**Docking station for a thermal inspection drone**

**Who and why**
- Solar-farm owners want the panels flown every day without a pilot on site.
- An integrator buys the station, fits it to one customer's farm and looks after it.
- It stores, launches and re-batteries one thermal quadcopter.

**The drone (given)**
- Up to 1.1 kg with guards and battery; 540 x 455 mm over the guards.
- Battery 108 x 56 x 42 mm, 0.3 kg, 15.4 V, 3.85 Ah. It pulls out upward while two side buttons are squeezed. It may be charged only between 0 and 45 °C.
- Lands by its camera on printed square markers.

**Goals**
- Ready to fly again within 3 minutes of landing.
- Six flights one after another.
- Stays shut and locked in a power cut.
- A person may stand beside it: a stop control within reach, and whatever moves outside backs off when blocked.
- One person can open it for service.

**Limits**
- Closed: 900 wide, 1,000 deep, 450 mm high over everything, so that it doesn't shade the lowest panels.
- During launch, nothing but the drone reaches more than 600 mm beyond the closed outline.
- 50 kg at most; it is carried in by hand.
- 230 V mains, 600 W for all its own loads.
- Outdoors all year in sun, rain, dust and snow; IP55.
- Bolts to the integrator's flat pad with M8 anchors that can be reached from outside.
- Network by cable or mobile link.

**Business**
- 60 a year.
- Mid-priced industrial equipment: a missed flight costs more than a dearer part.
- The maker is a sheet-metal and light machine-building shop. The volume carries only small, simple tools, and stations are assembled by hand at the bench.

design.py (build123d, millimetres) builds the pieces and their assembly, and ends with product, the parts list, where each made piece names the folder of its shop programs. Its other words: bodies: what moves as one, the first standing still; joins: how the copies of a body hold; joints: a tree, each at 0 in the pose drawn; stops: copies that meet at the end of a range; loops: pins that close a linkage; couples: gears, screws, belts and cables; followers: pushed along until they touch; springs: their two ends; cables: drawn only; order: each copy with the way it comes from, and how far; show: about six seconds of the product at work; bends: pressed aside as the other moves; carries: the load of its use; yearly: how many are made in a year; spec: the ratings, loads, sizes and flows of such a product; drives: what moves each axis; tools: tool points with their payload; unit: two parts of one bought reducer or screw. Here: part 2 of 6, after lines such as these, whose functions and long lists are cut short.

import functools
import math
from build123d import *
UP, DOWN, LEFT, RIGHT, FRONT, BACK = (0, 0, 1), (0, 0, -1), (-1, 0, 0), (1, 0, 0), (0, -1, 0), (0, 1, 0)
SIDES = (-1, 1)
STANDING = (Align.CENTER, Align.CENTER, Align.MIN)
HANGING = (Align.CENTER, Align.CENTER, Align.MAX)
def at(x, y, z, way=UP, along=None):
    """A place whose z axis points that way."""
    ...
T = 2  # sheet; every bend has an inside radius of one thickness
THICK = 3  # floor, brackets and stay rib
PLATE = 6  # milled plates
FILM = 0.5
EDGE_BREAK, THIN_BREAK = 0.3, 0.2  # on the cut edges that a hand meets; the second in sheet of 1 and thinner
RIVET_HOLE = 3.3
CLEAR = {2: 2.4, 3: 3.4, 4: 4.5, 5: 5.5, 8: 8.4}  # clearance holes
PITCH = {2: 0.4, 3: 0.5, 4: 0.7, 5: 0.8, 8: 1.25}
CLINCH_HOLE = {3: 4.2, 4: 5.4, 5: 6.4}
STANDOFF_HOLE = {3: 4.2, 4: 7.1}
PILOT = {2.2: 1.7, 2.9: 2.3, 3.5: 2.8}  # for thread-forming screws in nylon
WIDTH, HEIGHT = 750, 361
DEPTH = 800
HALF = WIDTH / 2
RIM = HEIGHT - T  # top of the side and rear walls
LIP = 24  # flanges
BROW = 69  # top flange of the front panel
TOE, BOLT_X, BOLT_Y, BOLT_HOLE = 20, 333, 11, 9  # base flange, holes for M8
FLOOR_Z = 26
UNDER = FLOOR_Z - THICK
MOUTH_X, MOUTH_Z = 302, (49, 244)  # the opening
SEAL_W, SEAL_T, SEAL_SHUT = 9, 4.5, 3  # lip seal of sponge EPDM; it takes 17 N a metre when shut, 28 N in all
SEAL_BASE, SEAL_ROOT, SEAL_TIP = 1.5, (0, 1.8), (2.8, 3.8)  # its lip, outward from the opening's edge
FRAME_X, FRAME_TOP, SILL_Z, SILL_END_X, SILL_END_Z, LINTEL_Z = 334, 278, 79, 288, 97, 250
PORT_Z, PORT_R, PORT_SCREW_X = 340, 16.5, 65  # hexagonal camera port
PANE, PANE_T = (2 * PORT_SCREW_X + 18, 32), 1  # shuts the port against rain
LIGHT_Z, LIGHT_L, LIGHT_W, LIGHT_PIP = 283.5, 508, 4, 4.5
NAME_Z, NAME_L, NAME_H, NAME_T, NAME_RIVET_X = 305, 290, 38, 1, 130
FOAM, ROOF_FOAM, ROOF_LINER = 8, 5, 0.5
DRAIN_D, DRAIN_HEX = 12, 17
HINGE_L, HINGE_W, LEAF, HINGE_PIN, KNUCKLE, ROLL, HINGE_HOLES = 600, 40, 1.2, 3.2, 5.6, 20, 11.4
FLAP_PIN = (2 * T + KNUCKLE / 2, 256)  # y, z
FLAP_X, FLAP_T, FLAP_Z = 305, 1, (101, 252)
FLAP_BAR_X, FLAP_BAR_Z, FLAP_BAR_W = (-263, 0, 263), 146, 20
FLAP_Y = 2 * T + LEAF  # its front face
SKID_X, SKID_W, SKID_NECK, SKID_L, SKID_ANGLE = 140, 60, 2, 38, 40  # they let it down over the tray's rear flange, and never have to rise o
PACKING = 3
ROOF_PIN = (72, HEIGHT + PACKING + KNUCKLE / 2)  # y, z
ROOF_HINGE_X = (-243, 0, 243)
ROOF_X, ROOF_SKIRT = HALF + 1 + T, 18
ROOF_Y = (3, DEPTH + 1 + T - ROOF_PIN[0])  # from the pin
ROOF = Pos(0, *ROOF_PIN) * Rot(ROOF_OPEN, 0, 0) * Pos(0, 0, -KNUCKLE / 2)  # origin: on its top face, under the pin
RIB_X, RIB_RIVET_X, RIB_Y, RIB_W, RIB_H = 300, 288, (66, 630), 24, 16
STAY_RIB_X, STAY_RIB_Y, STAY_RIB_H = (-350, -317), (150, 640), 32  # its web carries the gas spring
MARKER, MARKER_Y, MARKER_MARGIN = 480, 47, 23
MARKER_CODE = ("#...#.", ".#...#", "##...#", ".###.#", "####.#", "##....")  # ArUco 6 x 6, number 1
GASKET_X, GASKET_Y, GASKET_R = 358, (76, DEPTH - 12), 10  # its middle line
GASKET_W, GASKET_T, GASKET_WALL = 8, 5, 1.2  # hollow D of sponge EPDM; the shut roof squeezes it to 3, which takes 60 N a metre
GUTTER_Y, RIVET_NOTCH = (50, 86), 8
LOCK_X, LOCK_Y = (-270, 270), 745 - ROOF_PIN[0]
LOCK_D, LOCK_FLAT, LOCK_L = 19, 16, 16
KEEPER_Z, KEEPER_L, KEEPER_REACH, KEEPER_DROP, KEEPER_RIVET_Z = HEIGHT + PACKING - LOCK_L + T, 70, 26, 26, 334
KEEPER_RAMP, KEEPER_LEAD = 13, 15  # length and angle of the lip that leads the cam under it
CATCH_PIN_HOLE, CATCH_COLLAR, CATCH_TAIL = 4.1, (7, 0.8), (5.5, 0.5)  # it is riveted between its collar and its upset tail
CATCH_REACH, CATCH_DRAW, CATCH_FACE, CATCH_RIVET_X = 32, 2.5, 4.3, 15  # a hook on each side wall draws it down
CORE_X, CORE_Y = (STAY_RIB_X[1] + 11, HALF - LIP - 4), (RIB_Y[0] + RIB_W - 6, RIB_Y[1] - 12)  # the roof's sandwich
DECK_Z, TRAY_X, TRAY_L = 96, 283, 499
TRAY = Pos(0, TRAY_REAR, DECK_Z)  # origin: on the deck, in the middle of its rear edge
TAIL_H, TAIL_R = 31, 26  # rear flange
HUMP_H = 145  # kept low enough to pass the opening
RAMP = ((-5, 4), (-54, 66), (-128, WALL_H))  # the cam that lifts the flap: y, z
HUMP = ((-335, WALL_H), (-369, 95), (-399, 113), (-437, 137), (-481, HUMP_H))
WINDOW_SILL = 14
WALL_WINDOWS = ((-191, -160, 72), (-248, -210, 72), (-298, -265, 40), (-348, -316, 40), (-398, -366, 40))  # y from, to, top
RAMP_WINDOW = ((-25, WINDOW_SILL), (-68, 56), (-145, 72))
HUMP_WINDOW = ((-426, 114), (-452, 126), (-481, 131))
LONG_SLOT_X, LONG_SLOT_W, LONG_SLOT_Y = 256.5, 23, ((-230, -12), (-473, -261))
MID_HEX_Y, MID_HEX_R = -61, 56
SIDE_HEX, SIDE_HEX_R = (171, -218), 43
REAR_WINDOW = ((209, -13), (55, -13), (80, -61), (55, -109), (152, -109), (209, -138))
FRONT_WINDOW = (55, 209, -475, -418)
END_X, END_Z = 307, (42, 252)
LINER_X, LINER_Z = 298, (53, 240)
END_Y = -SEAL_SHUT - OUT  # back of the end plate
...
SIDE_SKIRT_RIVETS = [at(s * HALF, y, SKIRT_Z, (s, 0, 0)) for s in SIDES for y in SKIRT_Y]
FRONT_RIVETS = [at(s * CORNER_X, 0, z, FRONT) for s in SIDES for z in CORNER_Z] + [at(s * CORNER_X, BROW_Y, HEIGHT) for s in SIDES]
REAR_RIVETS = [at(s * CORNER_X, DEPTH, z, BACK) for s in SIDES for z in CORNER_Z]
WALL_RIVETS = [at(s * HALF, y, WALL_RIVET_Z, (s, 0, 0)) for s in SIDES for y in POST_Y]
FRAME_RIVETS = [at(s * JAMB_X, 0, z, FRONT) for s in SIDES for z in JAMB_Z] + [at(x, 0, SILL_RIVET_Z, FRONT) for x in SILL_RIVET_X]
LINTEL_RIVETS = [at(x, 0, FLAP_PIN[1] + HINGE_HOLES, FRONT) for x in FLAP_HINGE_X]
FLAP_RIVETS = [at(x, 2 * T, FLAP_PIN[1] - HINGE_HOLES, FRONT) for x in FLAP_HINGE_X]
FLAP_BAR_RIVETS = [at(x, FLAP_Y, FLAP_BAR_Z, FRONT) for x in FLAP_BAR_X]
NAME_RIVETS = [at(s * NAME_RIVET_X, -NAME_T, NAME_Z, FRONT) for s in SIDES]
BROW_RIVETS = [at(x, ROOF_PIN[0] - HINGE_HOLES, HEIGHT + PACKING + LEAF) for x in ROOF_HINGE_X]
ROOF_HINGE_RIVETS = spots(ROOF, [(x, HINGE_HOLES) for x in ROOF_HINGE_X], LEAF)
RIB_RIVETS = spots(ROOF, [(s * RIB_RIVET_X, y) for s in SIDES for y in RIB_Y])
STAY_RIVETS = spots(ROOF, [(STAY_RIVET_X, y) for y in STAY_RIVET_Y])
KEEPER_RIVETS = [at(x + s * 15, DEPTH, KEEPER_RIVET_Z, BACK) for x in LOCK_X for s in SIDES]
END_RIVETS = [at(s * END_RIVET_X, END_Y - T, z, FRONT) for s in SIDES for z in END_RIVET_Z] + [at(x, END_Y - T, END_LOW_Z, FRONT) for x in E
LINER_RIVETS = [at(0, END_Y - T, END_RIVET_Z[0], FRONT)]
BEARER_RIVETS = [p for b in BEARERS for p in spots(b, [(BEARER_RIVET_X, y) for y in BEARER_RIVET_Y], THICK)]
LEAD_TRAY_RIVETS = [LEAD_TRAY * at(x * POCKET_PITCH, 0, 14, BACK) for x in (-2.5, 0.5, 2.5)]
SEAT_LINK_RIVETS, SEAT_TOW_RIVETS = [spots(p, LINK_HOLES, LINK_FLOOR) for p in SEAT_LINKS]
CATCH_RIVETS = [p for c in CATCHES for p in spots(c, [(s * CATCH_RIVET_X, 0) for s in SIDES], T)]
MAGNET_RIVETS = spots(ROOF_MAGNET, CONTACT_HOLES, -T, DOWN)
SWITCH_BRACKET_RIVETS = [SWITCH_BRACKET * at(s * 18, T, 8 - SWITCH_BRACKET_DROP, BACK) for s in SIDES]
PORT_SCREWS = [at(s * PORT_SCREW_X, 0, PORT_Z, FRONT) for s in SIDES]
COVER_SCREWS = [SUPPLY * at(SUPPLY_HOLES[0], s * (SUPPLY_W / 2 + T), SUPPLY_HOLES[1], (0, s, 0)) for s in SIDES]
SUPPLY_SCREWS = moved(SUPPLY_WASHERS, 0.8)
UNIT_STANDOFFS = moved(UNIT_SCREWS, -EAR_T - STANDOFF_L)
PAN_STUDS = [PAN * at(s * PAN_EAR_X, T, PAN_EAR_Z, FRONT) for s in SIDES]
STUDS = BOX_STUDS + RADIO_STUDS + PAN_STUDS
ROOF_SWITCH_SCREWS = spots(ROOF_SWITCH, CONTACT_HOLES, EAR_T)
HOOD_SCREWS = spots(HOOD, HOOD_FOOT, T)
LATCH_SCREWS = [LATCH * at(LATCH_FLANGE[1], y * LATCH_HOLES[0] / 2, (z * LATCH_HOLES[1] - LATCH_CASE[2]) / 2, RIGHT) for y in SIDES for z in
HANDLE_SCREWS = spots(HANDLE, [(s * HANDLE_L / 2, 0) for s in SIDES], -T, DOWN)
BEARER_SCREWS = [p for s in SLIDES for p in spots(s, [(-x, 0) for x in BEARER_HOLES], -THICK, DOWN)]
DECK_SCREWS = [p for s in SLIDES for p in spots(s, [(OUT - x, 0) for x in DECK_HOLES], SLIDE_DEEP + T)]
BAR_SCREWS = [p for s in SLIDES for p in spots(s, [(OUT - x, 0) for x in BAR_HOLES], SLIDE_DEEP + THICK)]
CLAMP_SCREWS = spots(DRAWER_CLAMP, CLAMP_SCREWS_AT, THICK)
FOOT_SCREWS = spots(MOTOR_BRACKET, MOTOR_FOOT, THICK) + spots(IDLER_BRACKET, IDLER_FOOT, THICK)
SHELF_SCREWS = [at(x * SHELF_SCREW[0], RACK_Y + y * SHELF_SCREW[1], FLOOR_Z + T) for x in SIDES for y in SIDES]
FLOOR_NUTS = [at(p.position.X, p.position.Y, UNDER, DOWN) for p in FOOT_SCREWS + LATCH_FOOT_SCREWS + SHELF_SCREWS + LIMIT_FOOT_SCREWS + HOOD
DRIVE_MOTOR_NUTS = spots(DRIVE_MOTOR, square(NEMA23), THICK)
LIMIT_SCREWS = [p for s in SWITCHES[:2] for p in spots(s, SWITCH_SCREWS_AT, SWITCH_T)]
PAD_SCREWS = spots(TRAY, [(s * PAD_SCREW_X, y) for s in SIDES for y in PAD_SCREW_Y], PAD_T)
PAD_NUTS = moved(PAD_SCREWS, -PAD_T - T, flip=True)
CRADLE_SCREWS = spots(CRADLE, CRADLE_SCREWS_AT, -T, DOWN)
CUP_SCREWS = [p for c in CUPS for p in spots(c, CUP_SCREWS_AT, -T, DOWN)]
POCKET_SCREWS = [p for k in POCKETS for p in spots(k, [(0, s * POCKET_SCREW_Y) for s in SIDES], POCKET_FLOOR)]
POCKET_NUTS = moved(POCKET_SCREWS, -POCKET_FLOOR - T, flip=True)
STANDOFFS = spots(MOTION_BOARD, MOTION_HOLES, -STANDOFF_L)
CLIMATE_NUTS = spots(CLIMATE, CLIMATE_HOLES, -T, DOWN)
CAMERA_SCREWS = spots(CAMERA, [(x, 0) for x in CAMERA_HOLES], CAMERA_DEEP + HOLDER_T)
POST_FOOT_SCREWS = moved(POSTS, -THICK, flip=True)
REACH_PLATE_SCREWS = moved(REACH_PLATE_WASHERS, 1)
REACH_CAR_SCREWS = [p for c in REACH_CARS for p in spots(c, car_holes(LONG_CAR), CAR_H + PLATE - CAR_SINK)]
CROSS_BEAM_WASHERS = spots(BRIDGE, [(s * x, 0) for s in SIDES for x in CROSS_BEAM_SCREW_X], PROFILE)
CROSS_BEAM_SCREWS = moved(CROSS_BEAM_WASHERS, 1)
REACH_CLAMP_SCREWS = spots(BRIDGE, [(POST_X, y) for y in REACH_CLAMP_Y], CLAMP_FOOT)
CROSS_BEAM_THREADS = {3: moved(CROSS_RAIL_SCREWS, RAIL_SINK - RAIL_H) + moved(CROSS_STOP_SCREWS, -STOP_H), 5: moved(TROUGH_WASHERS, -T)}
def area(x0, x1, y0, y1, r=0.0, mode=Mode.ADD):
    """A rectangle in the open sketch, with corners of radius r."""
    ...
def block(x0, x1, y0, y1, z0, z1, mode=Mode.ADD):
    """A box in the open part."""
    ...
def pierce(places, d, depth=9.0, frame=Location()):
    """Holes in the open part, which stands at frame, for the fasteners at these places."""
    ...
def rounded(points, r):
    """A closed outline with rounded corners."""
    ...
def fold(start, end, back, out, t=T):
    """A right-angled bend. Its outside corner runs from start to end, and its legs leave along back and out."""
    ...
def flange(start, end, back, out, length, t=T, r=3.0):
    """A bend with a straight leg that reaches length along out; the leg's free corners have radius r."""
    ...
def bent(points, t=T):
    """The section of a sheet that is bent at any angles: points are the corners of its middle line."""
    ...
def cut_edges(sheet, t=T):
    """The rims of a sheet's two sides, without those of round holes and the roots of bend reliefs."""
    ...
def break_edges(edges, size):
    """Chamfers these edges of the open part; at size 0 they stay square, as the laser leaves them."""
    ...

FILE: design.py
def upright(y):
    """The plane across the box at y: sketches have x and z, and extrude toward the front."""
    return Plane.XZ.offset(-y)


def code_sheet(size, code):
    """A landing marker: a square of film with the light cells of its code cut out. The dark cells overlap, so that it stays one piece."""
    cell = size / (len(code) + 2)
    with BuildPart() as film:
        with BuildSketch():
            Rectangle(size, size)
            Rectangle(size - 2 * cell - FILM, size - 2 * cell - FILM, mode=Mode.SUBTRACT)
            with Locations(*[((i + 1.5) * cell - size / 2, size / 2 - (j + 1.5) * cell) for j, row in enumerate(code) for i, c in enumerate(row) if c == "."]):
                Rectangle(cell + FILM, cell + FILM)
        extrude(amount=FILM)
    return film.part


# ---- Shell
FLOOR = Pos(0, DEPTH / 2, FLOOR_Z)
REAR_PANEL = Pos(0, DEPTH, 0)
LEFT_SIDE, RIGHT_SIDE = Pos(-HALF, 0, 0), Pos(HALF, 0, 0)
BASE_BOLTS = [at(s * BOLT_X, y, T) for s in SIDES for y in (-BOLT_Y, DEPTH + BOLT_Y)]
FLOOR_RIVETS = FRONT_SKIRT_RIVETS + REAR_SKIRT_RIVETS + SIDE_SKIRT_RIVETS


@functools.cache
def make_floor():
    x, y = HALF - T, DEPTH / 2 - T
    with BuildPart() as floor:
        with BuildSketch():
            Rectangle(2 * x - 4 * THICK, 2 * y - 4 * THICK)
        extrude(amount=-THICK)
        for s in SIDES:
            add(flange((7 - x, s * y, 0), (x - 7, s * y, 0), (0, -s, 0), DOWN, FLOOR_Z - 1, THICK))
            add(flange((s * x, 7 - y, 0), (s * x, y - 7, 0), (-s, 0, 0), DOWN, FLOOR_Z - 1, THICK))
        pierce(FLOOR_RIVETS + BEARER_RIVETS + SEAT_LINK_RIVETS, RIVET_HOLE, 6.5, FLOOR)
        pierce(FLOOR_NUTS, CLINCH_HOLE[4], frame=FLOOR)
        pierce(POST_FOOT_SCREWS, CLEAR[5], frame=FLOOR)
        pierce(STANDOFFS, STANDOFF_HOLE[3], frame=FLOOR)
        pierce(UNIT_STANDOFFS, STANDOFF_HOLE[4], frame=FLOOR)
        pierce(EARTH_STUDS[:1], 4, frame=FLOOR)
        pierce([HOSE_GROMMET], GROMMET_HOLE, frame=FLOOR)
        pierce(DRAINS, DRAIN_D + 0.3, frame=FLOOR)
    return floor.part


def make_front_panel(edge=EDGE_BREAK):
    with BuildPart() as panel:
        with BuildSketch(upright(T)):
            area(-HALF, HALF, 2 * T, HEIGHT - 2 * T)
            area(-MOUTH_X, MOUTH_X, *MOUTH_Z, r=2, mode=Mode.SUBTRACT)
            with Locations((0, PORT_Z)):
                RegularPolygon(PORT_R, 6, mode=Mode.SUBTRACT)
            with Locations((0, LIGHT_Z)):
                SlotOverall(LIGHT_L, LIGHT_W, mode=Mode.SUBTRACT)
                Circle(LIGHT_PIP / 2, mode=Mode.SUBTRACT)  # centres the light bar
        extrude(amount=T)
        add(flange((-HALF, 0, HEIGHT), (HALF, 0, HEIGHT), DOWN, BACK, BROW))
        add(flange((-HALF, T, 0), (HALF, T, 0), UP, FRONT, TOE + T))
        pierce(FRONT_SKIRT_RIVETS + FRONT_RIVETS + FRAME_RIVETS + LINTEL_RIVETS + NAME_RIVETS + PORT_SCREWS + BROW_RIVETS, RIVET_HOLE)
        pierce(BASE_BOLTS, BOLT_HOLE, T)
        break_edges(cut_edges(panel.part), edge)
    return panel.part


def rear_openings(more, frame):
    """Cuts the holes for the fittings of the rear wall, each larger by more."""
    for place, d in ((INLET, INLET_D + 0.4), (GLAND, GLAND_D + 0.3), *[(p, AERIAL_D + 0.3) for p in AERIALS]):
        pierce([place], d + 2 * more, 12, frame)
    with Locations(frame.inverse() * CLIMATE):
        Box(CLIMATE_CUT[0] + more, CLIMATE_CUT[1] + more, 24, mode=Mode.SUBTRACT)


def make_rear_panel(edge=EDGE_BREAK):
    with BuildPart() as panel:
        with BuildSketch(upright(0)):
            area(-HALF, HALF, 2 * T, RIM - 2 * T)
        extrude(amount=T)
        add(flange((LIP + 1 - HALF, 0, RIM), (HALF - LIP - 1, 0, RIM), DOWN, FRONT, LIP))
        add(flange((-HALF, -T, 0), (HALF, -T, 0), UP, BACK, TOE + T))
        rear_openings(0, REAR_PANEL)
        pierce(REAR_SKIRT_RIVETS + REAR_RIVETS + KEEPER_RIVETS + SWITCH_BRACKET_RIVETS, RIVET_HOLE, frame=REAR_PANEL)
        pierce(CLIMATE_NUTS, CLINCH_HOLE[5], frame=REAR_PANEL)
        pierce(EARTH_STUDS[1:] + STUDS, 4, frame=REAR_PANEL)
        pierce(BASE_BOLTS, BOLT_HOLE, T, REAR_PANEL)
        break_edges(cut_edges(panel.part), edge)
    return panel.part


@functools.cache
def make_right_side(edge=EDGE_BREAK):
    with BuildPart() as panel:
        with BuildSketch(Plane.YZ):
            area(3 * T, DEPTH - 3 * T, 0, RIM - 2 * T)
        extrude(amount=-T)
        add(flange((0, T, FLOOR_Z + T), (0, T, RIM - 5), BACK, LEFT, LIP))
        add(flange((0, DEPTH - T, FLOOR_Z + T), (0, DEPTH - T, RIM - 5), FRONT, LEFT, LIP))
        add(flange((0, 7, RIM), (0, DEPTH - 7, RIM), DOWN, LEFT, LIP))
        pierce(SIDE_SKIRT_RIVETS + FRONT_RIVETS + REAR_RIVETS + WALL_RIVETS + CATCH_RIVETS, RIVET_HOLE, frame=RIGHT_SIDE)
        break_edges(cut_edges(panel.part), edge)
    return panel.part


def make_left_side(edge=EDGE_BREAK):
    with BuildPart() as panel:
        add(make_right_side(edge))
        mirror(about=Plane.YZ, mode=Mode.REPLACE)
        pierce([STOP_BUTTON], STOP_HOLE, frame=LEFT_SIDE)
        pierce(SUPPLY_SCREWS, CLEAR[4], frame=LEFT_SIDE)
    return panel.part


def make_opening_frame(edge=EDGE_BREAK):
    window = [(MOUTH_X, LINTEL_Z), (MOUTH_X, SILL_END_Z), (SILL_END_X, SILL_END_Z), (SILL_END_X, SILL_Z)]
    with BuildPart() as frame:
        with BuildSketch(upright(2 * T)):
            area(-FRAME_X, FRAME_X, FLOOR_Z + 0.5, FRAME_TOP, r=4)
            add(rounded([(-x, z) for x, z in window] + window[::-1], 2), mode=Mode.SUBTRACT)
        extrude(amount=T)
        pierce(FRAME_RIVETS + LINTEL_RIVETS, RIVET_HOLE)
        break_edges(cut_edges(frame.part), edge)
    return frame.part


def make_opening_seal():
    with BuildPart() as seal:
        with BuildSketch(upright(0)) as base:
            area(-MOUTH_X - SEAL_W, MOUTH_X + SEAL_W, MOUTH_Z[0] - SEAL_W, MOUTH_Z[1] + SEAL_W, r=4)
            area(-MOUTH_X, MOUTH_X, *MOUTH_Z, r=2, mode=Mode.SUBTRACT)
        extrude(amount=SEAL_BASE)
        with BuildSketch(Plane.YZ):
            Polygon(*[(-SEAL_BASE, MOUTH_Z[1] + u) for u in SEAL_ROOT], *[(-SEAL_T, MOUTH_Z[1] + u) for u in SEAL_TIP[::-1]], align=None)
        sweep(path=base.sketch.face().inner_wires()[0])
    return seal.part


NAMEPLATE = at(0, 0, NAME_Z, FRONT, RIGHT)


def make_nameplate(edge=THIN_BREAK):
    with BuildPart() as plate:
        with BuildSketch():
            RectangleRounded(NAME_L, NAME_H, 14)
        extrude(amount=NAME_T)
        pierce(NAME_RIVETS, RIVET_HOLE, frame=NAMEPLATE)
        break_edges(cut_edges(plate.part, NAME_T), edge)
    return plate.part


def make_port_pane():
    with BuildPart() as pane:
        with BuildSketch():
            RectangleRounded(*PANE, 6)
        extrude(amount=-PANE_T)
        pierce(PORT_SCREWS, RIVET_HOLE, frame=CAMERA)
    return pane.part


def make_camera_holder():
    with BuildPart() as holder:
        with BuildSketch():
            RectangleRounded(*PANE, 6)
        extrude(amount=HOLDER_T)
        with Locations(*[(s * PORT_SCREW_X, 0) for s in SIDES]):
            Cylinder(4, 9, align=STANDING)
        with BuildSketch():
            RectangleRounded(40, 32, 3)
        extrude(amount=CAMERA_DEEP + HOLDER_T)
        with BuildSketch():
            RectangleRounded(34, 28, 2)
        extrude(amount=CAMERA_DEEP, mode=Mode.SUBTRACT)
        pierce(PORT_SCREWS, PILOT[2.9], 13, CAMERA)
        pierce(CAMERA_SCREWS, CLEAR[2], 4, CAMERA)
        with Locations((0, 0, CAMERA_DEEP)):
            Hole(3.5, 4)  # lead
    return holder.part


FLAP = at(0, FLAP_Y + FLAP_T, FLAP_PIN[1], FRONT, RIGHT)
FLAP_BAR = at(0, FLAP_Y + FLAP_T + T, FLAP_BAR_Z, FRONT, RIGHT)


def make_flap(edge=THIN_BREAK):
    low = FLAP_Z[0] - FLAP_PIN[1]
    with BuildPart() as flap:
        with BuildSketch():
            area(-FLAP_X, FLAP_X, *[z - FLAP_PIN[1] for z in FLAP_Z], r=3)
        extrude(amount=FLAP_T)
        with BuildSketch(Plane.YZ, mode=Mode.PRIVATE) as skid:
            with BuildLine():
                neck = Line((low, FLAP_T / 2), (low - SKID_NECK, FLAP_T / 2))
                bend = TangentArc(neck @ 1, Vector(low - SKID_NECK, -FLAP_T) + Vector(0, 1.5 * FLAP_T).rotate(Axis.Z, SKID_ANGLE), tangent=neck % 1)
                PolarLine(bend @ 1, SKID_L, direction=bend % 1)
            trace(line_width=FLAP_T)
        for s in SIDES:
            extrude(Pos(s * SKID_X, 0, 0) * skid.sketch, amount=SKID_W / 2, both=True)
        pierce(FLAP_RIVETS + FLAP_BAR_RIVETS, RIVET_HOLE, frame=FLAP)
        break_edges(cut_edges(flap.part, FLAP_T), edge)
    return flap.part


def make_flap_stiffener():
    with BuildPart() as bar:
        with BuildSketch():
            RectangleRounded(2 * FLAP_BAR_X[-1] + FLAP_BAR_W, FLAP_BAR_W, 3)
        extrude(amount=T)
        pierce(FLAP_BAR_RIVETS, RIVET_HOLE, frame=FLAP_BAR)
    return bar.part


HINGE_PACKING, GUTTER, GASKET = Pos(0, 0, HEIGHT), Pos(0, 0, RIM - T), Pos(0, 0, RIM)


def make_hinge_packing():
    with BuildPart() as strip:
        with BuildSketch():
            area(-HINGE_L / 2, HINGE_L / 2, ROOF_PIN[0] - HINGE_W / 2, BROW, r=2)
        extrude(amount=PACKING)
        pierce(BROW_RIVETS, RIVET_HOLE, frame=HINGE_PACKING)
    return strip.part


def rivet_notches():
    """Room in the open sketch for the tails of the shut roof's hinge rivets."""
    with Locations(*[(x, ROOF_PIN[0] + HINGE_HOLES + RIVET_NOTCH / 2 + 0.5) for x in ROOF_HINGE_X]):
        RectangleRounded(RIVET_NOTCH, 2 * RIVET_NOTCH, 3, mode=Mode.SUBTRACT)


def make_gutter(edge=EDGE_BREAK):  # carries the gasket under the hinge
    with BuildPart() as strip:
        with BuildSketch():
            area(LIP + 1 - HALF, HALF - LIP - 1, *GUTTER_Y, r=2)
            rivet_notches()
        extrude(amount=T)
        pierce(BROW_RIVETS, RIVET_HOLE, frame=GUTTER)
        break_edges(cut_edges(strip.part), edge)
    return strip.part


def make_roof_gasket():
    crown = GASKET_T - GASKET_W / 2
    with BuildSketch() as line:
        area(-GASKET_X, GASKET_X, *GASKET_Y, r=GASKET_R)
    with BuildPart() as gasket:
        with BuildSketch(Plane.YZ):
            with Locations((GASKET_Y[0], crown)):
                Circle(GASKET_W / 2)
            area(GASKET_Y[0] - GASKET_W, GASKET_Y[0] + GASKET_W, 0, GASKET_W, mode=Mode.INTERSECT)
        sweep(path=line.sketch.wire())
        with BuildSketch(Plane.YZ):
            with Locations((GASKET_Y[0], crown)):
                Circle(GASKET_W / 2 - GASKET_WALL)
            area(GASKET_Y[0] - GASKET_W, GASKET_Y[0] + GASKET_W, crown, GASKET_W, mode=Mode.INTERSECT)
        sweep(path=line.sketch.wire(), mode=Mode.SUBTRACT)
        pierce([at(LOCK_X[1], GASKET_Y[1] - GASKET_W / 2, 2, FRONT)], 1.5, 3)  # vent, on the dry side
    return gasket.part


def make_lock_keeper():
    knee = Vector(-KEEPER_REACH, -T / 2)
    with BuildPart() as keeper:
        with BuildSketch(Plane.YZ):
            add(bent([(-T / 2, -KEEPER_DROP), (-T / 2, -T / 2), knee, knee + Vector(-KEEPER_RAMP, 0).rotate(Axis.Z, -KEEPER_LEAD)]))
        extrude(amount=KEEPER_L / 2, both=True)
        fillet(keeper.edges().filter_by(Axis.Y).group_by(Axis.Z)[0], 3)
        pierce(KEEPER_RIVETS, RIVET_HOLE, frame=KEEPERS[0])
    return keeper.part

def make_switch_bracket():
    x, reach = SWITCH_BRACKET_L / 2, ROOF_SWITCH.position.Y - CONTACT[1] / 2 - 2 - SWITCH_BRACKET.position.Y
    with BuildPart() as bracket:
        with BuildSketch() as shelf:
            area(-x, x, reach, -2 * T)
            fillet(shelf.vertices().group_by(Axis.Y)[0], 3)
        extrude(amount=-T)
        add(flange((-x, 0, 0), (x, 0, 0), FRONT, DOWN, SWITCH_BRACKET_DROP))
        pierce(SWITCH_BRACKET_RIVETS, RIVET_HOLE, frame=SWITCH_BRACKET)
        pierce(ROOF_SWITCH_SCREWS, 3, frame=SWITCH_BRACKET)  # M3
    return bracket.part


LEFT_FOAM, RIGHT_FOAM = [at(x, 0, 0, RIGHT, BACK) for x in (T - HALF, HALF - T - FOAM)]
FLOOR_FOAM = Pos(0, DEPTH / 2, UNDER)


def make_side_insulation():
    with BuildPart() as foam:
        with BuildSketch():
            area(12, DEPTH - 12, FLOOR_Z + 4, RIM - 10, r=3)
            for y in POST_Y:
                area(y - 12, y + 11, BEAM_TOP - 4, BEAM_TOP + WALL_BRACKET_H + 4, r=2, mode=Mode.SUBTRACT)
            with Locations((CATCHES[0].position.Y, CATCHES[0].position.Z)):
                RectangleRounded(2 * CATCH_RIVET_X + 10, 10, 3, mode=Mode.SUBTRACT)
        extrude(amount=FOAM)
    return foam.part


def make_left_insulation():
    with BuildPart() as foam:
        add(make_side_insulation())
        with BuildSketch(Plane(LEFT_FOAM.inverse() * SUPPLY)):
            area(-SUPPLY_L / 2 - 3, COVER_X[2] + 3, -SUPPLY_W / 2 - 6, SUPPLY_W / 2 + 6, r=3)
        extrude(amount=FOAM, mode=Mode.SUBTRACT)
        pierce([STOP_BUTTON], STOP_HOLE + 14, 12, LEFT_FOAM)
    return foam.part


def make_rear_insulation():
    low, high = [CLIMATE.position.Z + s * (CLIMATE_HOLES[-1][1] + 8) for s in SIDES]
    with BuildPart() as foam:
        with BuildSketch(upright(-T)):
            area(LIP + 2 - HALF, HALF - LIP - 2, FLOOR_Z + 4, KEEPER_Z - KEEPER_DROP - 2, r=3)
            area(BOX.position.X - BOX_SIZE[0] / 2 - 3, CLIMATE_HOLES[-1][0] + 8, low, high, r=3, mode=Mode.SUBTRACT)
            area(-PAN_L / 2 - 3, PAN_L / 2 + 3, PAN.position.Z + PAN_EAR_Z - 11, high - 10, r=3, mode=Mode.SUBTRACT)
            area(-SWITCH_BRACKET_L / 2 - 3, SWITCH_BRACKET_L / 2 + 3, SWITCH_BRACKET.position.Z - SWITCH_BRACKET_DROP - 3, RIM, r=3, mode=Mode.SUBTRACT)
            with Locations((RADIO.position.X, RADIO.position.Z)):
                RectangleRounded(UNITS["radio"][0] + 2 * EAR + 6, UNITS["radio"][1] + 6, 3, mode=Mode.SUBTRACT)
            area(EARTH_STUDS[1].position.X - 12, EARTH_STUDS[1].position.X + 12, 0, EARTH_STUDS[1].position.Z + 12, r=3, mode=Mode.SUBTRACT)
        extrude(amount=FOAM)
        rear_openings(7, REAR_PANEL)
    return foam.part


def make_floor_insulation():
    with BuildPart() as foam:
        with BuildSketch():
            RectangleRounded(WIDTH - 24, DEPTH - 24, 3)
            for x in (-POST_X, POST_X):
                area(x - 9, x + 9, POST_Y[1] - DEPTH / 2 - 9, DEPTH / 2, mode=Mode.SUBTRACT)
        extrude(amount=-FOAM)
        pierce(BEARER_RIVETS, 7, 20, FLOOR_FOAM)
        pierce([p for p in FLOOR_NUTS + POST_FOOT_SCREWS if p.position.X < CHAIN_X], 10, 20, FLOOR_FOAM)
        pierce([REACH_LINKS[0], SEAT_LINKS[0], HOSE_GROMMET, *DRAINS], 24, 20, FLOOR_FOAM)
    return foam.part


# ---- Roof
RIBS = [ROOF * Pos(0, y, -T) for y in RIB_Y]


def make_roof(edge=EDGE_BREAK):
    with BuildPart() as roof:
        with BuildSketch():
            area(2 * T - ROOF_X, ROOF_X - 2 * T, ROOF_Y[0], ROOF_Y[1] - 2 * T)
        extrude(amount=-T)
        for s in SIDES:
            add(flange((s * ROOF_X, ROOF_Y[0], 0), (s * ROOF_X, ROOF_Y[1] - 5, 0), (-s, 0, 0), DOWN, ROOF_SKIRT))
        add(flange((5 - ROOF_X, ROOF_Y[1], 0), (ROOF_X - 5, ROOF_Y[1], 0), FRONT, DOWN, ROOF_SKIRT))
        with BuildSketch():
            with Locations(*[(x, LOCK_Y) for x in LOCK_X]):
                add(lock_section(0.2))
        extrude(amount=-T, mode=Mode.SUBTRACT)
        pierce(ROOF_HINGE_RIVETS + RIB_RIVETS + STAY_RIVETS + MAGNET_RIVETS, RIVET_HOLE, frame=ROOF)
        pierce(CATCH_PINS, CATCH_PIN_HOLE, frame=ROOF)
        pierce(HANDLE_SCREWS, CLEAR[5], frame=ROOF)
        break_edges(cut_edges(roof.part), edge)
    return roof.part


def lock_section(play):
    with BuildSketch() as section:
        Circle((LOCK_D + play) / 2)
        Rectangle(2 * LOCK_D, LOCK_FLAT + play, mode=Mode.INTERSECT)
    return section.sketch


def make_roof_rib(edge=EDGE_BREAK):
    with BuildPart() as rib:
        with BuildSketch() as top:
            area(-RIB_X, RIB_X, -9, RIB_W - 9 - 2 * T)
            fillet(top.vertices().group_by(Axis.Y)[0], 3)
        extrude(amount=-T)
        add(flange((-RIB_X, RIB_W - 9, 0), (RIB_X, RIB_W - 9, 0), FRONT, DOWN, RIB_H))
        pierce(RIB_RIVETS, RIVET_HOLE, frame=RIBS[0])
        break_edges(cut_edges(rib.part), edge)
    return rib.part


def make_stay_rib(edge=EDGE_BREAK):
    with BuildPart() as rib:
        with BuildSketch(Plane.XY.offset(-T)) as top:
            area(STAY_RIB_X[0], STAY_RIB_X[1] - 2 * THICK, *STAY_RIB_Y)
            fillet(top.vertices().group_by(Axis.X)[0], 3)
        extrude(amount=-THICK)
        add(flange((STAY_RIB_X[1], STAY_RIB_Y[0], -T), (STAY_RIB_X[1], STAY_RIB_Y[1], -T), LEFT, DOWN, STAY_RIB_H, THICK))
        pierce(STAY_RIVETS, RIVET_HOLE, frame=ROOF)
        pierce(BUSHES[1:], CLEAR[5], frame=ROOF)
        break_edges(cut_edges(rib.part, THICK), edge)
    return rib.part


def roof_layer(below, thickness, edge=0):
    with BuildPart() as layer:
        with BuildSketch(Plane.XY.offset(-below)):
            area(*CORE_X, *CORE_Y, r=3)
        extrude(amount=-thickness)
        break_edges(layer.edges().group_by(Axis.Z)[0], edge)  # on its open side
    return layer.part


def make_roof_insulation():
    return roof_layer(T, ROOF_FOAM)


def make_roof_liner(edge=THIN_BREAK):
    return roof_layer(T + ROOF_FOAM, ROOF_LINER, edge)


MARKER_AT = ROOF * Pos(0, MARKER_Y + MARKER / 2, 0)


def make_marker_sheet():
    """The light ground that the drone's camera reads the marker against."""
    with BuildPart() as film:
        with BuildSketch():
            Rectangle(MARKER + 2 * MARKER_MARGIN, MARKER + 2 * MARKER_MARGIN)
        extrude(amount=FILM)
    return film.part


def make_roof_marker():
    return code_sheet(MARKER, MARKER_CODE)


def make_strut_bush():
    with BuildPart() as bush:
        Cylinder(BUSH_D / 2, BUSH_L, align=STANDING)
        Cylinder(JOURNAL_D / 2, BUSH_L + JOURNAL_L, align=STANDING)
        chamfer(bush.edges().group_by(Axis.Z)[-1], BUSH_LEAD)
        Hole(BUSH_BORE / 2)
    return bush.part


# ---- Drawer
def tray_wall():
    """A side wall, seen from the right: ramp, level stretch and hump, which the flap rides on."""
    front = 2 * T - TRAY_L
    with BuildSketch() as wall:
        with BuildLine():
            Polyline((front, HUMP_H), (front, T), (RAMP[0][0], T), RAMP[0])
            ThreePointArc(*RAMP)
            Line(RAMP[2], HUMP[0])
            ThreePointArc(*HUMP[:3])
            ThreePointArc(*HUMP[2:])
            Line(HUMP[4], (front, HUMP_H))
        make_face()
        for y0, y1, top in WALL_WINDOWS:
            area(y0, y1, WINDOW_SILL, top, r=7, mode=Mode.SUBTRACT)
        for arch, corners in ((RAMP_WINDOW, [(RAMP_WINDOW[2][0], WINDOW_SILL)]), (HUMP_WINDOW, [(HUMP_WINDOW[2][0], WINDOW_SILL), (HUMP_WINDOW[0][0], WINDOW_SILL)])):
            with BuildSketch(mode=Mode.SUBTRACT) as window:
                with BuildLine():
                    ThreePointArc(*arch)
                    Polyline(arch[2], *corners, arch[0])
                make_face()
                fillet(window.vertices(), 6)
    return wall.sketch


def make_tray(edge=EDGE_BREAK):
    inner, tip = TRAY_X - 2 * T, LONG_SLOT_W / 3
    with BuildPart() as tray:
        with BuildSketch():
            area(-inner, inner, 2 * T - TRAY_L, -2 * T)
            with Locations((0, MID_HEX_Y)):
                add(rounded([(MID_HEX_R * math.cos(k * math.pi / 3), MID_HEX_R * math.sin(k * math.pi / 3)) for k in range(6)], 3), mode=Mode.SUBTRACT)
            for s in SIDES:
                with Locations((s * SIDE_HEX[0], SIDE_HEX[1])):
                    add(rounded([(SIDE_HEX_R * math.sin(k * math.pi / 3), SIDE_HEX_R * math.cos(k * math.pi / 3)) for k in range(6)], 3), mode=Mode.SUBTRACT)
                add(rounded([(s * x, y) for x, y in REAR_WINDOW], 3), mode=Mode.SUBTRACT)
                area(s * FRONT_WINDOW[0], s * FRONT_WINDOW[1], *FRONT_WINDOW[2:], r=3, mode=Mode.SUBTRACT)
                for y0, y1 in LONG_SLOT_Y:
                    x, w = s * LONG_SLOT_X, LONG_SLOT_W / 2
                    add(rounded([(x, y0), (x + w, y0 + tip), (x + w, y1 - tip), (x, y1), (x - w, y1 - tip), (x - w, y0 + tip)], 3), mode=Mode.SUBTRACT)
        extrude(amount=-T)
        for s in SIDES:
            with BuildSketch(Plane.YZ.offset(s * TRAY_X)):
                add(tray_wall())
            extrude(amount=-s * T)
            add(fold((s * TRAY_X, 2 * T - TRAY_L, -T), (s * TRAY_X, RAMP[0][0], -T), (-s, 0, 0), UP))
            add(flange((s * TRAY_X, -TRAY_L, 6), (s * TRAY_X, -TRAY_L, HUMP_H - 5), BACK, (-s, 0, 0), LIP))
        add(flange((1 - inner, 0, -T), (inner - 1, 0, -T), FRONT, UP, TAIL_H + T, r=TAIL_R))
        add(flange((LIP + 4 - TRAY_X, -TRAY_L, -T), (TRAY_X - LIP - 4, -TRAY_L, -T), BACK, UP, LIP + T))
        pierce(END_RIVETS, RIVET_HOLE, frame=TRAY)
        pierce(DECK_SCREWS, CLEAR[4], frame=TRAY)
        pierce(PAD_NUTS, CLINCH_HOLE[4], frame=TRAY)
        pierce(CRADLE_SCREWS + CUP_SCREWS, CLEAR[3], frame=TRAY)
        pierce([SEAT_SWITCH], SEAT_LEAD_D, frame=TRAY)
        break_edges(cut_edges(tray.part).filter_by(lambda rim: rim.center().Y > 2 * T - TRAY_L or abs(rim.center().X) < TRAY_X - LIP - T), edge)  # the end liner backs the walls' flanges
    return tray.part


END_PLATE, END_LINER = at(0, END_Y, 0, FRONT, RIGHT), at(0, END_Y + T, 0, FRONT, RIGHT)


def make_end_plate(edge=EDGE_BREAK):
    with BuildPart() as plate:
        with BuildSketch():
            area(-END_X, END_X, *END_Z, r=2)
        extrude(amount=T)
        pierce(END_RIVETS + LINER_RIVETS, RIVET_HOLE, frame=END_PLATE)
        break_edges(cut_edges(plate.part), edge)
    return plate.part


def make_end_liner(edge=EDGE_BREAK):  # enters the seal when the drawer shuts
    with BuildPart() as plate:
        with BuildSketch():
            area(-LINER_X, LINER_X, *LINER_Z, r=4)
        extrude(amount=T)
        pierce(END_RIVETS + LINER_RIVETS, RIVET_HOLE, frame=END_LINER)
        break_edges(cut_edges(plate.part), edge)
    return plate.part


def make_centre_plate():
    with BuildPart() as plate:
        with BuildSketch():
            area(-PAD_X, PAD_X, *PAD_Y, r=5)
            area(-WELL_X, WELL_X, *WELL_Y, r=3, mode=Mode.SUBTRACT)
        extrude(amount=PAD_T)
        pierce(PAD_SCREWS, CLEAR[4], frame=TRAY)
    return plate.part


def make_well_mat():
    with BuildPart() as mat:
        with BuildSketch():
            area(1 - WELL_X, WELL_X - 1, WELL_Y[0] + 1, WELL_Y[1] - 1, r=3)
            area(-CRADLE_W / 2 - 0.5, CRADLE_W / 2 + 0.5, WELL_Y[0], CRADLE_Y + CRADLE_L / 2 + 0.5, mode=Mode.SUBTRACT)
        extrude(amount=WELL_T)
    return mat.part


def make_cradle():
    """Its funnel, cheeks and ramp centre the belly of a drone that lands up to 11 to the side, 5 ahead or 30 aft. Their faces are tumbled smooth."""
    seat = [size + 2 * SEAT_PLAY for size in BELLY]

    def flank(k, z):
        """How far the funnel's side (k = 0) or end (k = 1) lies from the middle at height z."""
        return seat[k] / 2 + (z - SEAT_H) / math.tan(math.radians(FLANK))

    with BuildPart() as cradle:
        with BuildSketch():
            RectangleRounded(CRADLE_W, CRADLE_L, 4)
        extrude(amount=CRADLE_H)
        with BuildSketch(upright(CHEEK_Y)):
            for s in SIDES:
                Polygon(*[(s * x, z) for x, z in ((flank(0, CRADLE_H), CRADLE_H), (CRADLE_W / 2, CRADLE_H), (CRADLE_W / 2, CHEEK_H), (flank(0, CHEEK_H), CHEEK_H))][::s], align=None)
        extrude(amount=CRADLE_L / 2 + CHEEK_Y - 4)
        with BuildSketch(Plane.YZ):
            top = flank(1, CRADLE_H) + TAIL_RAMP_L
            Polygon((flank(1, CRADLE_H), CRADLE_H), (CRADLE_L / 2, SEAT_H), (top + 2, TAIL_RAMP_H - 8), (top + 2, TAIL_RAMP_H), (top, TAIL_RAMP_H), align=None)
        extrude(amount=TAIL_RAMP_W / 2, both=True)
        for z, r in ((SEAT_H, 4), (CRADLE_H, 8)):
            with BuildSketch(Plane.XY.offset(z)):
                RectangleRounded(2 * flank(0, z), 2 * flank(1, z), r)
        loft(mode=Mode.SUBTRACT)
        with BuildSketch():
            RectangleRounded(CRADLE_W - 34, CRADLE_L - 14, 6)
        extrude(amount=SEAT_H - 3, mode=Mode.SUBTRACT)  # hollow below
        with Locations(SEAT_SWITCH_AT):  # holds the seat switch down on the deck
            length, width, high = SEAT_SWITCH_SIZE
            Box(length + 4.5, width + 4.5, SEAT_H, align=STANDING)
            Box(length + 0.5, width + 0.5, high, align=STANDING, mode=Mode.SUBTRACT)
            Hole(SEAT_PLUNGER_D / 2 + 0.7, SEAT_H)
        pierce(CRADLE_SCREWS, PILOT[2.9], 11.5, CRADLE)
    return cradle.part


def make_leg_cup():
    """A funnel, tumbled smooth. The leg stands in it on the deck; its screws are tightened with the drone seated."""
    x, y = [size / 2 + CUP_PLAY for size in LEG_FOOT]
    screw_x, screw_y = CUP_SCREWS_AT[1]
    with BuildPart() as cup:
        with BuildSketch():
            area(-screw_x - 4.5, screw_x + 4.5, -y - 3, screw_y + 4.5, r=3)
        with BuildSketch(Plane.XY.offset(CUP_H)):
            area(-x - CUP_SIDE - CUP_WALL, x + CUP_SIDE + CUP_WALL, -y - CUP_AHEAD - CUP_WALL, y + CUP_AFT + CUP_WALL, r=6)
        loft()
        with BuildSketch():
            area(-x, x, -y, y, r=1.5)
        with BuildSketch(Plane.XY.offset(CUP_H)):
            area(-x - CUP_SIDE, x + CUP_SIDE, -y - CUP_AHEAD, y + CUP_AFT, r=4)
        loft(mode=Mode.SUBTRACT)
        block(-1.5, 1.5, -y - CUP_AHEAD, 0, 0, 2, Mode.SUBTRACT)  # lets the rain out
        pierce(CUP_SCREWS[:2], PILOT[2.9], 11.5, CUPS[0])
    return cup.part


def make_small_marker():
    return code_sheet(SMALL_MARKER, SMALL_CODES[0])


def make_second_small_marker():
    return code_sheet(SMALL_MARKER, SMALL_CODES[1])


def make_slide_bearer():
    top, y = SLIDE_Z - FLOOR_Z, BEARER_L / 2
    with BuildPart() as bearer:
        with BuildSketch(Plane.YZ.offset(BEARER_WEB)):
            area(-y, y, 2 * THICK, top - 2 * THICK)
        extrude(amount=-THICK)
        add(flange((BEARER_WEB, -y, top), (BEARER_WEB, y, top), DOWN, LEFT, BEARER_WEB + BEARER_TOP, THICK))
        add(flange((BEARER_WEB - THICK, -y, 0), (BEARER_WEB - THICK, y, 0), UP, RIGHT, BEARER_FOOT, THICK))
        pierce(BEARER_SCREWS, CLEAR[4], frame=BEARERS[1])
        pierce(BEARER_RIVETS, RIVET_HOLE, frame=BEARERS[1])
    return bearer.part


DRIVE_BAR = Pos(0, 0, DECK_Z - T)


def make_drive_bar():
    (left, right), (tip, back) = CLAMP_X, BAR_LUG_X
    tail, root, end = CLAMP_Y + CLAMP_L / 2, BAR_Y[1] + 50, BAR_LUG_Y + BAR_LUG_W
    with BuildPart() as bar:
        with BuildSketch():
            add(rounded([(-BAR_X, BAR_Y[0]), (BAR_X, BAR_Y[0]), (BAR_X, BAR_Y[1]), (right + 50, BAR_Y[1]), (right, root), (right, tail), (back, end),
                         (tip, end), (tip, BAR_LUG_Y), (left, BAR_LUG_Y), (left, root), (left - 50, BAR_Y[1]), (-BAR_X, BAR_Y[1])], 4))
        extrude(amount=THICK)
        pierce(BAR_SCREWS, CLEAR[4], frame=DRIVE_BAR)
        pierce(CLAMP_SCREWS, 4, frame=DRIVE_BAR)
        pierce(SEAT_TOW_RIVETS, RIVET_HOLE, frame=DRIVE_BAR)
    return bar.part


def belt_grip(pitch, length, first):
    """The toothed slot that grips a belt. Its pitch line is the x axis, its teeth point to -y, and one lies at x = first."""
    _, back, land, tooth = BELTS[pitch]
    with BuildSketch() as slot:
        area(-length / 2 - 1, length / 2 + 1, -land - 0.05, back + 0.05)
        count = int(length / pitch / 2) + 1
        with Locations(*[(first % pitch + k * pitch, -land) for k in range(-count - 1, count + 1)]):
            Polygon(*[(-u - 0.05, -d - 0.05 * bool(d)) for u, d in tooth[::-1]], *[(u + 0.05, -d - 0.05 * bool(d)) for u, d in tooth], align=None)
    return slot.sketch


def make_drawer_clamp():
    with BuildPart() as clamp:
        with BuildSketch():
            area(*CLAMP_X, -CLAMP_L / 2, CLAMP_L / 2, r=1.5)
        extrude(amount=-CLAMP_H)
        with BuildSketch(Plane.YZ.offset(-BELTS[5][0] / 2 - 0.2)):
            with Locations((0, DRIVE_Z + HTD_R - DECK_Z + T)):
                add(belt_grip(5, CLAMP_L, IDLER_Y + 2.5 - CLAMP_Y))
        extrude(amount=CLAMP_L, mode=Mode.SUBTRACT)
        pierce(CLAMP_SCREWS, PILOT[3.5], 14.5, DRAWER_CLAMP)
    return clamp.part


def make_motor_bracket():
    with BuildPart() as bracket:
        with BuildSketch(Plane.YZ) as face:
            area(-32, 32, 2 * THICK, DRIVE_Z - FLOOR_Z + 31)
            fillet(face.vertices().group_by(Axis.Y)[-1], 4)
            with Locations((0, DRIVE_Z - FLOOR_Z)):
                Circle(38.4 / 2, mode=Mode.SUBTRACT)  # NEMA 23 pilot
        extrude(amount=THICK)
        add(flange((0, -32, 0), (0, 32, 0), UP, RIGHT, 52, THICK))
        pierce(DRIVE_MOTOR_NUTS, CLINCH_HOLE[5], THICK, MOTOR_BRACKET)
        pierce(FOOT_SCREWS, CLEAR[4], frame=MOTOR_BRACKET)
    return bracket.part


def make_idler_bracket():
    rear, top = CLAMP_END[0] - BUFFER_T - IDLER_Y, BUFFER_Z - FLOOR_Z + BUFFER_D / 2
    with BuildPart() as bracket:
        with BuildSketch(Plane.YZ) as face:
            area(-26, rear - 2 * THICK, 2 * THICK, top)
            fillet(face.vertices().group_by(Axis.Y)[-1].sort_by(Axis.X)[0], 8)
        extrude(amount=THICK)
        add(flange((0, -26, 0), (0, rear - 2 * THICK, 0), UP, RIGHT, 36, THICK))
        add(flange((THICK, rear, top - BUFFER_D), (THICK, rear, top), FRONT, LEFT, IDLER_X + THICK - BUFFER_X + 8, THICK))  # carries the buffer
        pierce([IDLER], CLEAR[8], 20, IDLER_BRACKET)
        with BuildSketch():
            with Locations(*IDLER_FOOT):
                SlotOverall(IDLER_SLOT, CLEAR[4], rotation=90)  # tensions the belt
        extrude(amount=THICK, mode=Mode.SUBTRACT)
    return bracket.part


def make_drawer_idler():
    with BuildPart() as wheel:
        Cylinder(IDLER_FLANGE / 2, IDLER_W)
        with BuildSketch(Plane.XY.offset(-IDLER_FACE / 2)):
            Circle(IDLER_FLANGE)
            Circle(IDLER_D / 2, mode=Mode.SUBTRACT)
        extrude(amount=IDLER_FACE, mode=Mode.SUBTRACT)
        Hole(IDLER_LAND / 2)
        with Locations((0, 0, -BEARING_W)):
            Cylinder(BEARING_SEAT / 2, IDLER_W, align=STANDING, mode=Mode.SUBTRACT)  # seat for two 608
        with Locations((0, 0, BEARING_W)):
            Cylinder(CLIP_GROOVE[0] / 2, CLIP_GROOVE[1], align=STANDING, mode=Mode.SUBTRACT)
        chamfer(wheel.edges().group_by(Axis.Z)[-1].sort_by(SortBy.RADIUS)[0], SEAT_LEAD)
    return wheel.part


def make_idler_spacer():
    with BuildPart() as spacer:
        Cylinder(IDLER_SPACER_D / 2, IDLER_SPACER_L, align=STANDING)
        chamfer(spacer.edges().group_by(Axis.Z)[-1], SPACER_LEAD)
        Hole(SPACER_BORE / 2)
    return spacer.part


def make_limit_bracket():
    with BuildPart() as bracket:
        with BuildSketch(Plane.YZ) as face:
            area(-8, 8, 2 * T, LIMIT_Z - FLOOR_Z + 10)
            fillet(face.vertices().group_by(Axis.Y)[-1], 3)
        extrude(amount=-T)
        add(flange((0, -8, 0), (0, 8, 0), UP, LEFT, 35))
        pierce(LIMIT_SCREWS, 2, frame=LIMIT_BRACKETS[0])  # M2
        with BuildSketch():
            with Locations(*LIMIT_FOOT):
                SlotOverall(IDLER_SLOT, CLEAR[4], rotation=90)  # sets where the switch trips
        extrude(amount=T, mode=Mode.SUBTRACT)
    return bracket.part


def make_terminal_cover():
    """Keeps rain and fingers from the power supply's terminals; its two screws earth it."""
    (tab, front, rear), y = COVER_X, SUPPLY_W / 2 + T
    with BuildPart() as cover:
        with BuildSketch(Plane.XY.offset(COVER_H)):
            area(front, rear - 2 * T, 2 * T - y, y - 2 * T)
        extrude(amount=-T)
        add(flange((rear, 2 * T - y, COVER_H), (rear, y - 2 * T, COVER_H), LEFT, DOWN, COVER_H - 1))
        for s in SIDES:
            add(flange((front, s * y, COVER_H), (rear - 7, s * y, COVER_H), (0, -s, 0), DOWN, COVER_H / 2, r=0))
            with BuildSketch(upright(s * y)):
                area(tab, rear, 1, COVER_H - 3 * T, r=3)
            extrude(amount=s * T)
        pierce(COVER_SCREWS, CLEAR[4], frame=SUPPLY)
        pierce(GLANDS[2:], GLAND_D + 0.3, frame=SUPPLY)
        pierce([SUPPLY_GROMMET], GROMMET_HOLE, frame=SUPPLY)
    return cover.part


def make_drip_pan():
    """Its floor falls from both ends to the spigot."""
    x, low = PAN_L / 2, -PAN_H - PAN_FALL
    with BuildPart() as pan:
        with BuildSketch(upright(0)):
            Polygon((-x, 0), (-x, -PAN_H), (-SPIGOT_D, low), (SPIGOT_D, low), (x, -PAN_H), (x, 0), align=None)
        extrude(amount=PAN_W)
        with BuildSketch(upright(0)):
            for s in SIDES:
                area(s * PAN_EAR_X - 8, s * PAN_EAR_X + 8, PAN_EAR_Z - 8, -1, r=4)
        extrude(amount=PAN_EAR_T)
        with BuildSketch(upright(-PAN_WALL)):
            Polygon((PAN_WALL - x, 0), (PAN_WALL - x, PAN_WALL - PAN_H), (-SPIGOT_D, low + PAN_WALL), (SPIGOT_D, low + PAN_WALL), (x - PAN_WALL, PAN_WALL - PAN_H), (x - PAN_WALL, 0), align=None)
        extrude(amount=PAN_W - 2 * PAN_WALL, mode=Mode.SUBTRACT)
        with Locations((0, SPIGOT_Y, low)):
            Cylinder(SPIGOT_D / 2, SPIGOT_L, align=HANGING)
            Hole(2.5, SPIGOT_L)
        chamfer(pan.edges().filter_by(GeomType.CIRCLE).filter_by(lambda e: abs(e.radius - SPIGOT_D / 2) < 0.01).sort_by(Axis.Z)[0], 0.5)
        pierce(PAN_STUDS, CLEAR[4], frame=PAN)
    return pan.part


def make_latch_bracket():
    y, top, head = LATCH_BRACKET_L / 2, LATCH.position.Z - FLOOR_Z, LATCH_FLANGE[0] / 2 + 2
    with BuildPart() as bracket:
        with BuildSketch(Plane.YZ) as face:
            Polygon((-y, 2 * THICK), (y, 2 * THICK), (head, top), (-head, top), align=None)
            fillet(face.vertices().group_by(Axis.Y)[-1], 4)
            area(-RELEASE_W / 2 - 1, RELEASE_W / 2 + 1, top + RELEASE_Z[0] - BOLT_THROW - 2, top + 5, r=2, mode=Mode.SUBTRACT)  # passes the thumb lever
        extrude(amount=-THICK)
        add(flange((0, -y, 0), (0, y, 0), UP, LEFT, 26, THICK))
        pierce(LATCH_SCREWS, 3, frame=LATCH_BRACKET)  # M3
        with BuildSketch():
            with Locations(*LATCH_FOOT):
                SlotOverall(IDLER_SLOT, CLEAR[4], rotation=90)  # sets the bolt to the shut drawer
        extrude(amount=THICK, mode=Mode.SUBTRACT)
    return bracket.part

def make_hood():
    foot, wall, edge = HOOD_X
    eaves = Plane((wall, 0, HOOD_H), x_dir=Vector(RIGHT).rotate(Axis.Y, -HOOD_FALL), z_dir=Vector(UP).rotate(Axis.Y, -HOOD_FALL))
    with BuildPart() as hood:
        with BuildSketch(Plane.XZ):
            add(bent([(foot, T / 2), (wall, T / 2), (wall, HOOD_H), (wall + 20, HOOD_H + 20 * math.tan(math.radians(HOOD_FALL)))]))
        extrude(amount=HOOD_WALL_L / 2, both=True)
        with BuildSketch(eaves):
            area(8, edge - wall, -HOOD_L / 2, HOOD_L / 2, r=4)
        extrude(amount=T / 2, both=True)
        pierce(HOOD_SCREWS, CLEAR[4], frame=HOOD)
    return hood.part


# ---- Charging rack
def make_rack_shelf():
    x, y, low = SHELF_X, SHELF_W / 2, FLOOR_Z - SHELF_Z
    with BuildPart() as shelf:
        with BuildSketch():
            Rectangle(2 * x - 4 * T, SHELF_W - 4 * T)
            with Locations(*[(px, CHARGER_Y) for px in POCKET_X]):
                RectangleRounded(CHARGER[0] + 3, CHARGER[1] + 3, 2, mode=Mode.SUBTRACT)
        extrude(amount=-T)
        for s in SIDES:
            add(flange((5 - x, s * y, 0), (x - 5, s * y, 0), (0, -s, 0), DOWN, SHELF_LIP))
            add(flange((s * x, 5 - y, 0), (s * x, y - 5, 0), (-s, 0, 0), DOWN, -low - 2 * T, r=0))
            add(flange((s * (x - T), 5 - y, low), (s * (x - T), y - 5, low), UP, (s, 0, 0), SHELF_FOOT))
        pierce(POCKET_NUTS, CLINCH_HOLE[3], frame=SHELF)
        pierce(SHELF_SCREWS, CLEAR[4], frame=SHELF)
        pierce(LEAD_TRAY_RIVETS, RIVET_HOLE, frame=SHELF)
    return shelf.part


def make_lead_tray():
    x = LEAD_TRAY_L / 2
    with BuildPart() as tray:
        with BuildSketch() as floor:
            area(-x, x, -LEAD_TRAY_W, -2 * T)
            fillet(floor.vertices().group_by(Axis.Y)[0], 3)
            area(*LEAD_TRAY_SLOT, r=4, mode=Mode.SUBTRACT)
        extrude(amount=T)
        add(flange((-x, 0, 0), (x, 0, 0), FRONT, UP, 22))
        pierce(LEAD_TRAY_RIVETS, RIVET_HOLE, frame=LEAD_TRAY)
    return tray.part


def make_pocket():
    """Moulded; it parts at the underside of its floor."""
    wall = POCKET_WALL - (POCKET_H - POCKET_FLOOR) * math.tan(math.radians(DRAFT))
    with BuildPart() as pocket:
        with BuildSketch():
            RectangleRounded(POCKET_W, POCKET_L, 2)
        extrude(amount=POCKET_H, taper=DRAFT)
        with BuildSketch():
            SlotCenterToCenter(2 * POCKET_SCREW_Y, POCKET_EAR, rotation=90)
        extrude(amount=POCKET_FLOOR, taper=DRAFT)
        fillet(pocket.edges(Select.NEW).filter_by_position(Axis.Z, 1, POCKET_FLOOR + 0.1), ROOT_R)
        with BuildSketch():
            with Locations(*CHARGER_HOLES):
                Circle(BOSS_D / 2)
        extrude(amount=-CHARGER_DROP, taper=DRAFT)
        fillet([wire.edge() for wire in max(pocket.faces().filter_by(Axis.Z).group_by(Axis.Z)[1], key=lambda f: f.area).inner_wires()], ROOT_R)
        with BuildSketch(Plane.XY.offset(POCKET_H)):
            Rectangle(POCKET_W - 2 * wall, POCKET_L - 2 * wall)
        extrude(amount=POCKET_FLOOR - POCKET_H, taper=DRAFT, mode=Mode.SUBTRACT)
        floor = pocket.faces(Select.LAST).filter_by(Axis.Z).filter_by_position(Axis.Z, POCKET_FLOOR - 1, POCKET_FLOOR + 1)[0]
        corners = [e for e in pocket.edges() if any(e.distance_to(v) < 0.01 for v in floor.vertices())]
        fillet(corners, ROOT_R)
        chamfer(pocket.faces().sort_by(Axis.Z)[-1].inner_wires()[0].edges(), 1.2)  # lead-in
        with BuildSketch():
            with Locations((0, PLUG_Y)):
                RectangleRounded(PLUG_L + 1, PLUG_W + 1, 1)
        extrude(amount=POCKET_FLOOR, mode=Mode.SUBTRACT)
        pin = PILOT[2.9] / 2
        pierce(POCKET_SCREWS, CLEAR[3], frame=POCKETS[0])
        with Locations(*CHARGER_HOLES):
            Cone(pin + 0.05, pin - 0.02, CHARGER_DROP, align=HANGING, mode=Mode.SUBTRACT)
            Cylinder(pin - 0.02, POCKET_FLOOR, align=STANDING, mode=Mode.SUBTRACT)
    return pocket.part


CHARGER_BOARD_HOLES = [(-x, y - CHARGER_Y) for x, y in CHARGER_HOLES]


def bare_board(size, holes):
    with BuildPart() as board:
        with BuildSketch():
            Rectangle(*size)
            with Locations(*holes):
                Circle(3.2 / 2, mode=Mode.SUBTRACT)
        extrude(amount=BOARD_T)
    return board.part


def make_charger_board():
    return bare_board(CHARGER, CHARGER_BOARD_HOLES)


def make_motion_board():
    return bare_board(MOTION, MOTION_HOLES)


# ---- Gantry
PROFILE_OUTLINE = [(x * c - y * s, x * s + y * c) for c, s in ((1, 0), (0, 1), (-1, 0), (0, -1)) for x, y in PROFILE_SIDE]
POST_CROSS = [TIE_Z - FLOOR_Z]
BEAM_CROSS = [PROFILE / 2, BEAM_L - PROFILE / 2]


def profile(length, cross=(), tapped=False):
    """A length of 20 x 20 profile along z, with holes across it along x, and M5 in its ends."""
    with BuildPart() as bar:
        with BuildSketch():
            Polygon(*PROFILE_OUTLINE, align=None)
            Circle(PROFILE_CORE / 2, mode=Mode.SUBTRACT)
        extrude(amount=length)
        if cross:
            pierce([at(0, 0, z, RIGHT) for z in cross], CLEAR[5], PROFILE)
        if tapped:
            pierce([at(0, 0, 0), at(0, 0, length)], 5, PROFILE_TAP)
    return bar.part


def make_post():
    return profile(POST_L, POST_CROSS, tapped=True)


def make_reach_beam():
    return profile(BEAM_L, BEAM_CROSS)


def make_rear_tie():
    return profile(TIE_L, tapped=True)


def make_cross_beam():
    """Solid, because the gripper pushes far ahead of it: 50 N twist it by 0.1 degrees."""
    with BuildPart() as bar:
        Box(PROFILE, PROFILE, CROSS_BEAM_L, align=STANDING)
        pierce(CROSS_BEAM_WASHERS, CLEAR[5], PROFILE, CROSS_BEAM)
        for d, (thread, drill) in CROSS_BEAM_TAPS.items():
            pierce(CROSS_BEAM_THREADS[d], d, thread, CROSS_BEAM)
            pierce(CROSS_BEAM_THREADS[d], d - PITCH[d], drill - d / 4, CROSS_BEAM)
    return bar.part


def make_wall_bracket():
    wall = HALF - T - POST_X
    with BuildPart() as bracket:
        with BuildSketch() as foot:
            area(-PROFILE / 2, wall - 2 * T, -9, 9)
            fillet(foot.vertices().group_by(Axis.X)[0], 3)
            SlotOverall(WALL_SLOT, CLEAR[5], mode=Mode.SUBTRACT)  # it is set to the wall, which so can't pull the frame askew
        extrude(amount=T)
        add(flange((wall, -9, 0), (wall, 9, 0), LEFT, UP, WALL_BRACKET_H))
        pierce(WALL_RIVETS, RIVET_HOLE, frame=WALL_BRACKETS[2])
    return bracket.part


def motor_seat(x, y):
    """Cuts the pilot and four screw holes of a NEMA 17 motor."""
    with Locations((x, y)):
        Hole(22.1 / 2)
        with Locations(*square(NEMA17)):
            Hole(CLEAR[3] / 2)


def carriage_seat(screws, frame):
    """Cuts the counterbored holes of a carriage's screws."""
    with Locations(*[frame.inverse() * p for p in moved(screws, CAR_SINK)]):
        CounterBoreHole(CLEAR[3] / 2, 3, CAR_SINK)


def make_reach_motor_plate():
    with BuildPart() as plate:
        with BuildSketch():
            area(*REACH_PLATE_X, -REACH_PLATE_W / 2, REACH_PLATE_W / 2, r=3)
        extrude(amount=-PLATE)
        motor_seat(0, 0)
        pierce(REACH_PLATE_SCREWS, CLEAR[5], frame=REACH_PLATES[1])
    return plate.part


def make_reach_idler_plate():
    with BuildPart() as plate:
        with BuildSketch():
            area(REACH_PLATE_X[0], 12, -REACH_PLATE_W / 2, REACH_PLATE_W / 2, r=3)
            SlotOverall(WHEEL_SLOT, CLEAR[5], rotation=90, mode=Mode.SUBTRACT)
        extrude(amount=-PLATE)
        pierce(REACH_PLATE_SCREWS, CLEAR[5], frame=REACH_PLATES[0])
    return plate.part


BRIDGE_PLATES = [BRIDGE * Pos(s * POST_X, 0, 0) for s in SIDES]


def make_bridge_motor_plate():
    with BuildPart() as plate:
        with BuildSketch():
            area(*[x - POST_X for x in BRIDGE_PLATE_X], *BRIDGE_PLATE_Y, r=3)
        extrude(amount=-PLATE)
        motor_seat(CROSS_WHEEL_X - POST_X, CROSS_WHEEL_Y)
        carriage_seat(REACH_CAR_SCREWS[4:], BRIDGE_PLATES[1])
        pierce(CROSS_BEAM_SCREWS, 5, 30, BRIDGE_PLATES[1])  # M5
        pierce(REACH_CLAMP_SCREWS, 3, 12, BRIDGE_PLATES[1])  # M3
    return plate.part


def make_bridge_idler_plate():
    (inner, outer), front, rear = [POST_X - x for x in BRIDGE_PLATE_X], BRIDGE_PLATE_Y[0], CROSS_WHEEL_Y + 11
    with BuildPart() as plate:
        with BuildSketch():
            add(rounded([(outer, front), (inner, front), (inner, rear), (outer + BRIDGE_PLATE_CUT, rear), (outer, rear - BRIDGE_PLATE_CUT)], 3))
            with Locations((POST_X - CROSS_WHEEL_X, CROSS_WHEEL_Y)):
                SlotOverall(WHEEL_SLOT, CLEAR[5], mode=Mode.SUBTRACT)
        extrude(amount=-PLATE)
        carriage_seat(REACH_CAR_SCREWS[:4], BRIDGE_PLATES[0])
        pierce(CROSS_BEAM_SCREWS, 5, 30, BRIDGE_PLATES[0])  # M5
    return plate.part


LEDGE_TAP, LEDGE_DRILL = 8, 10
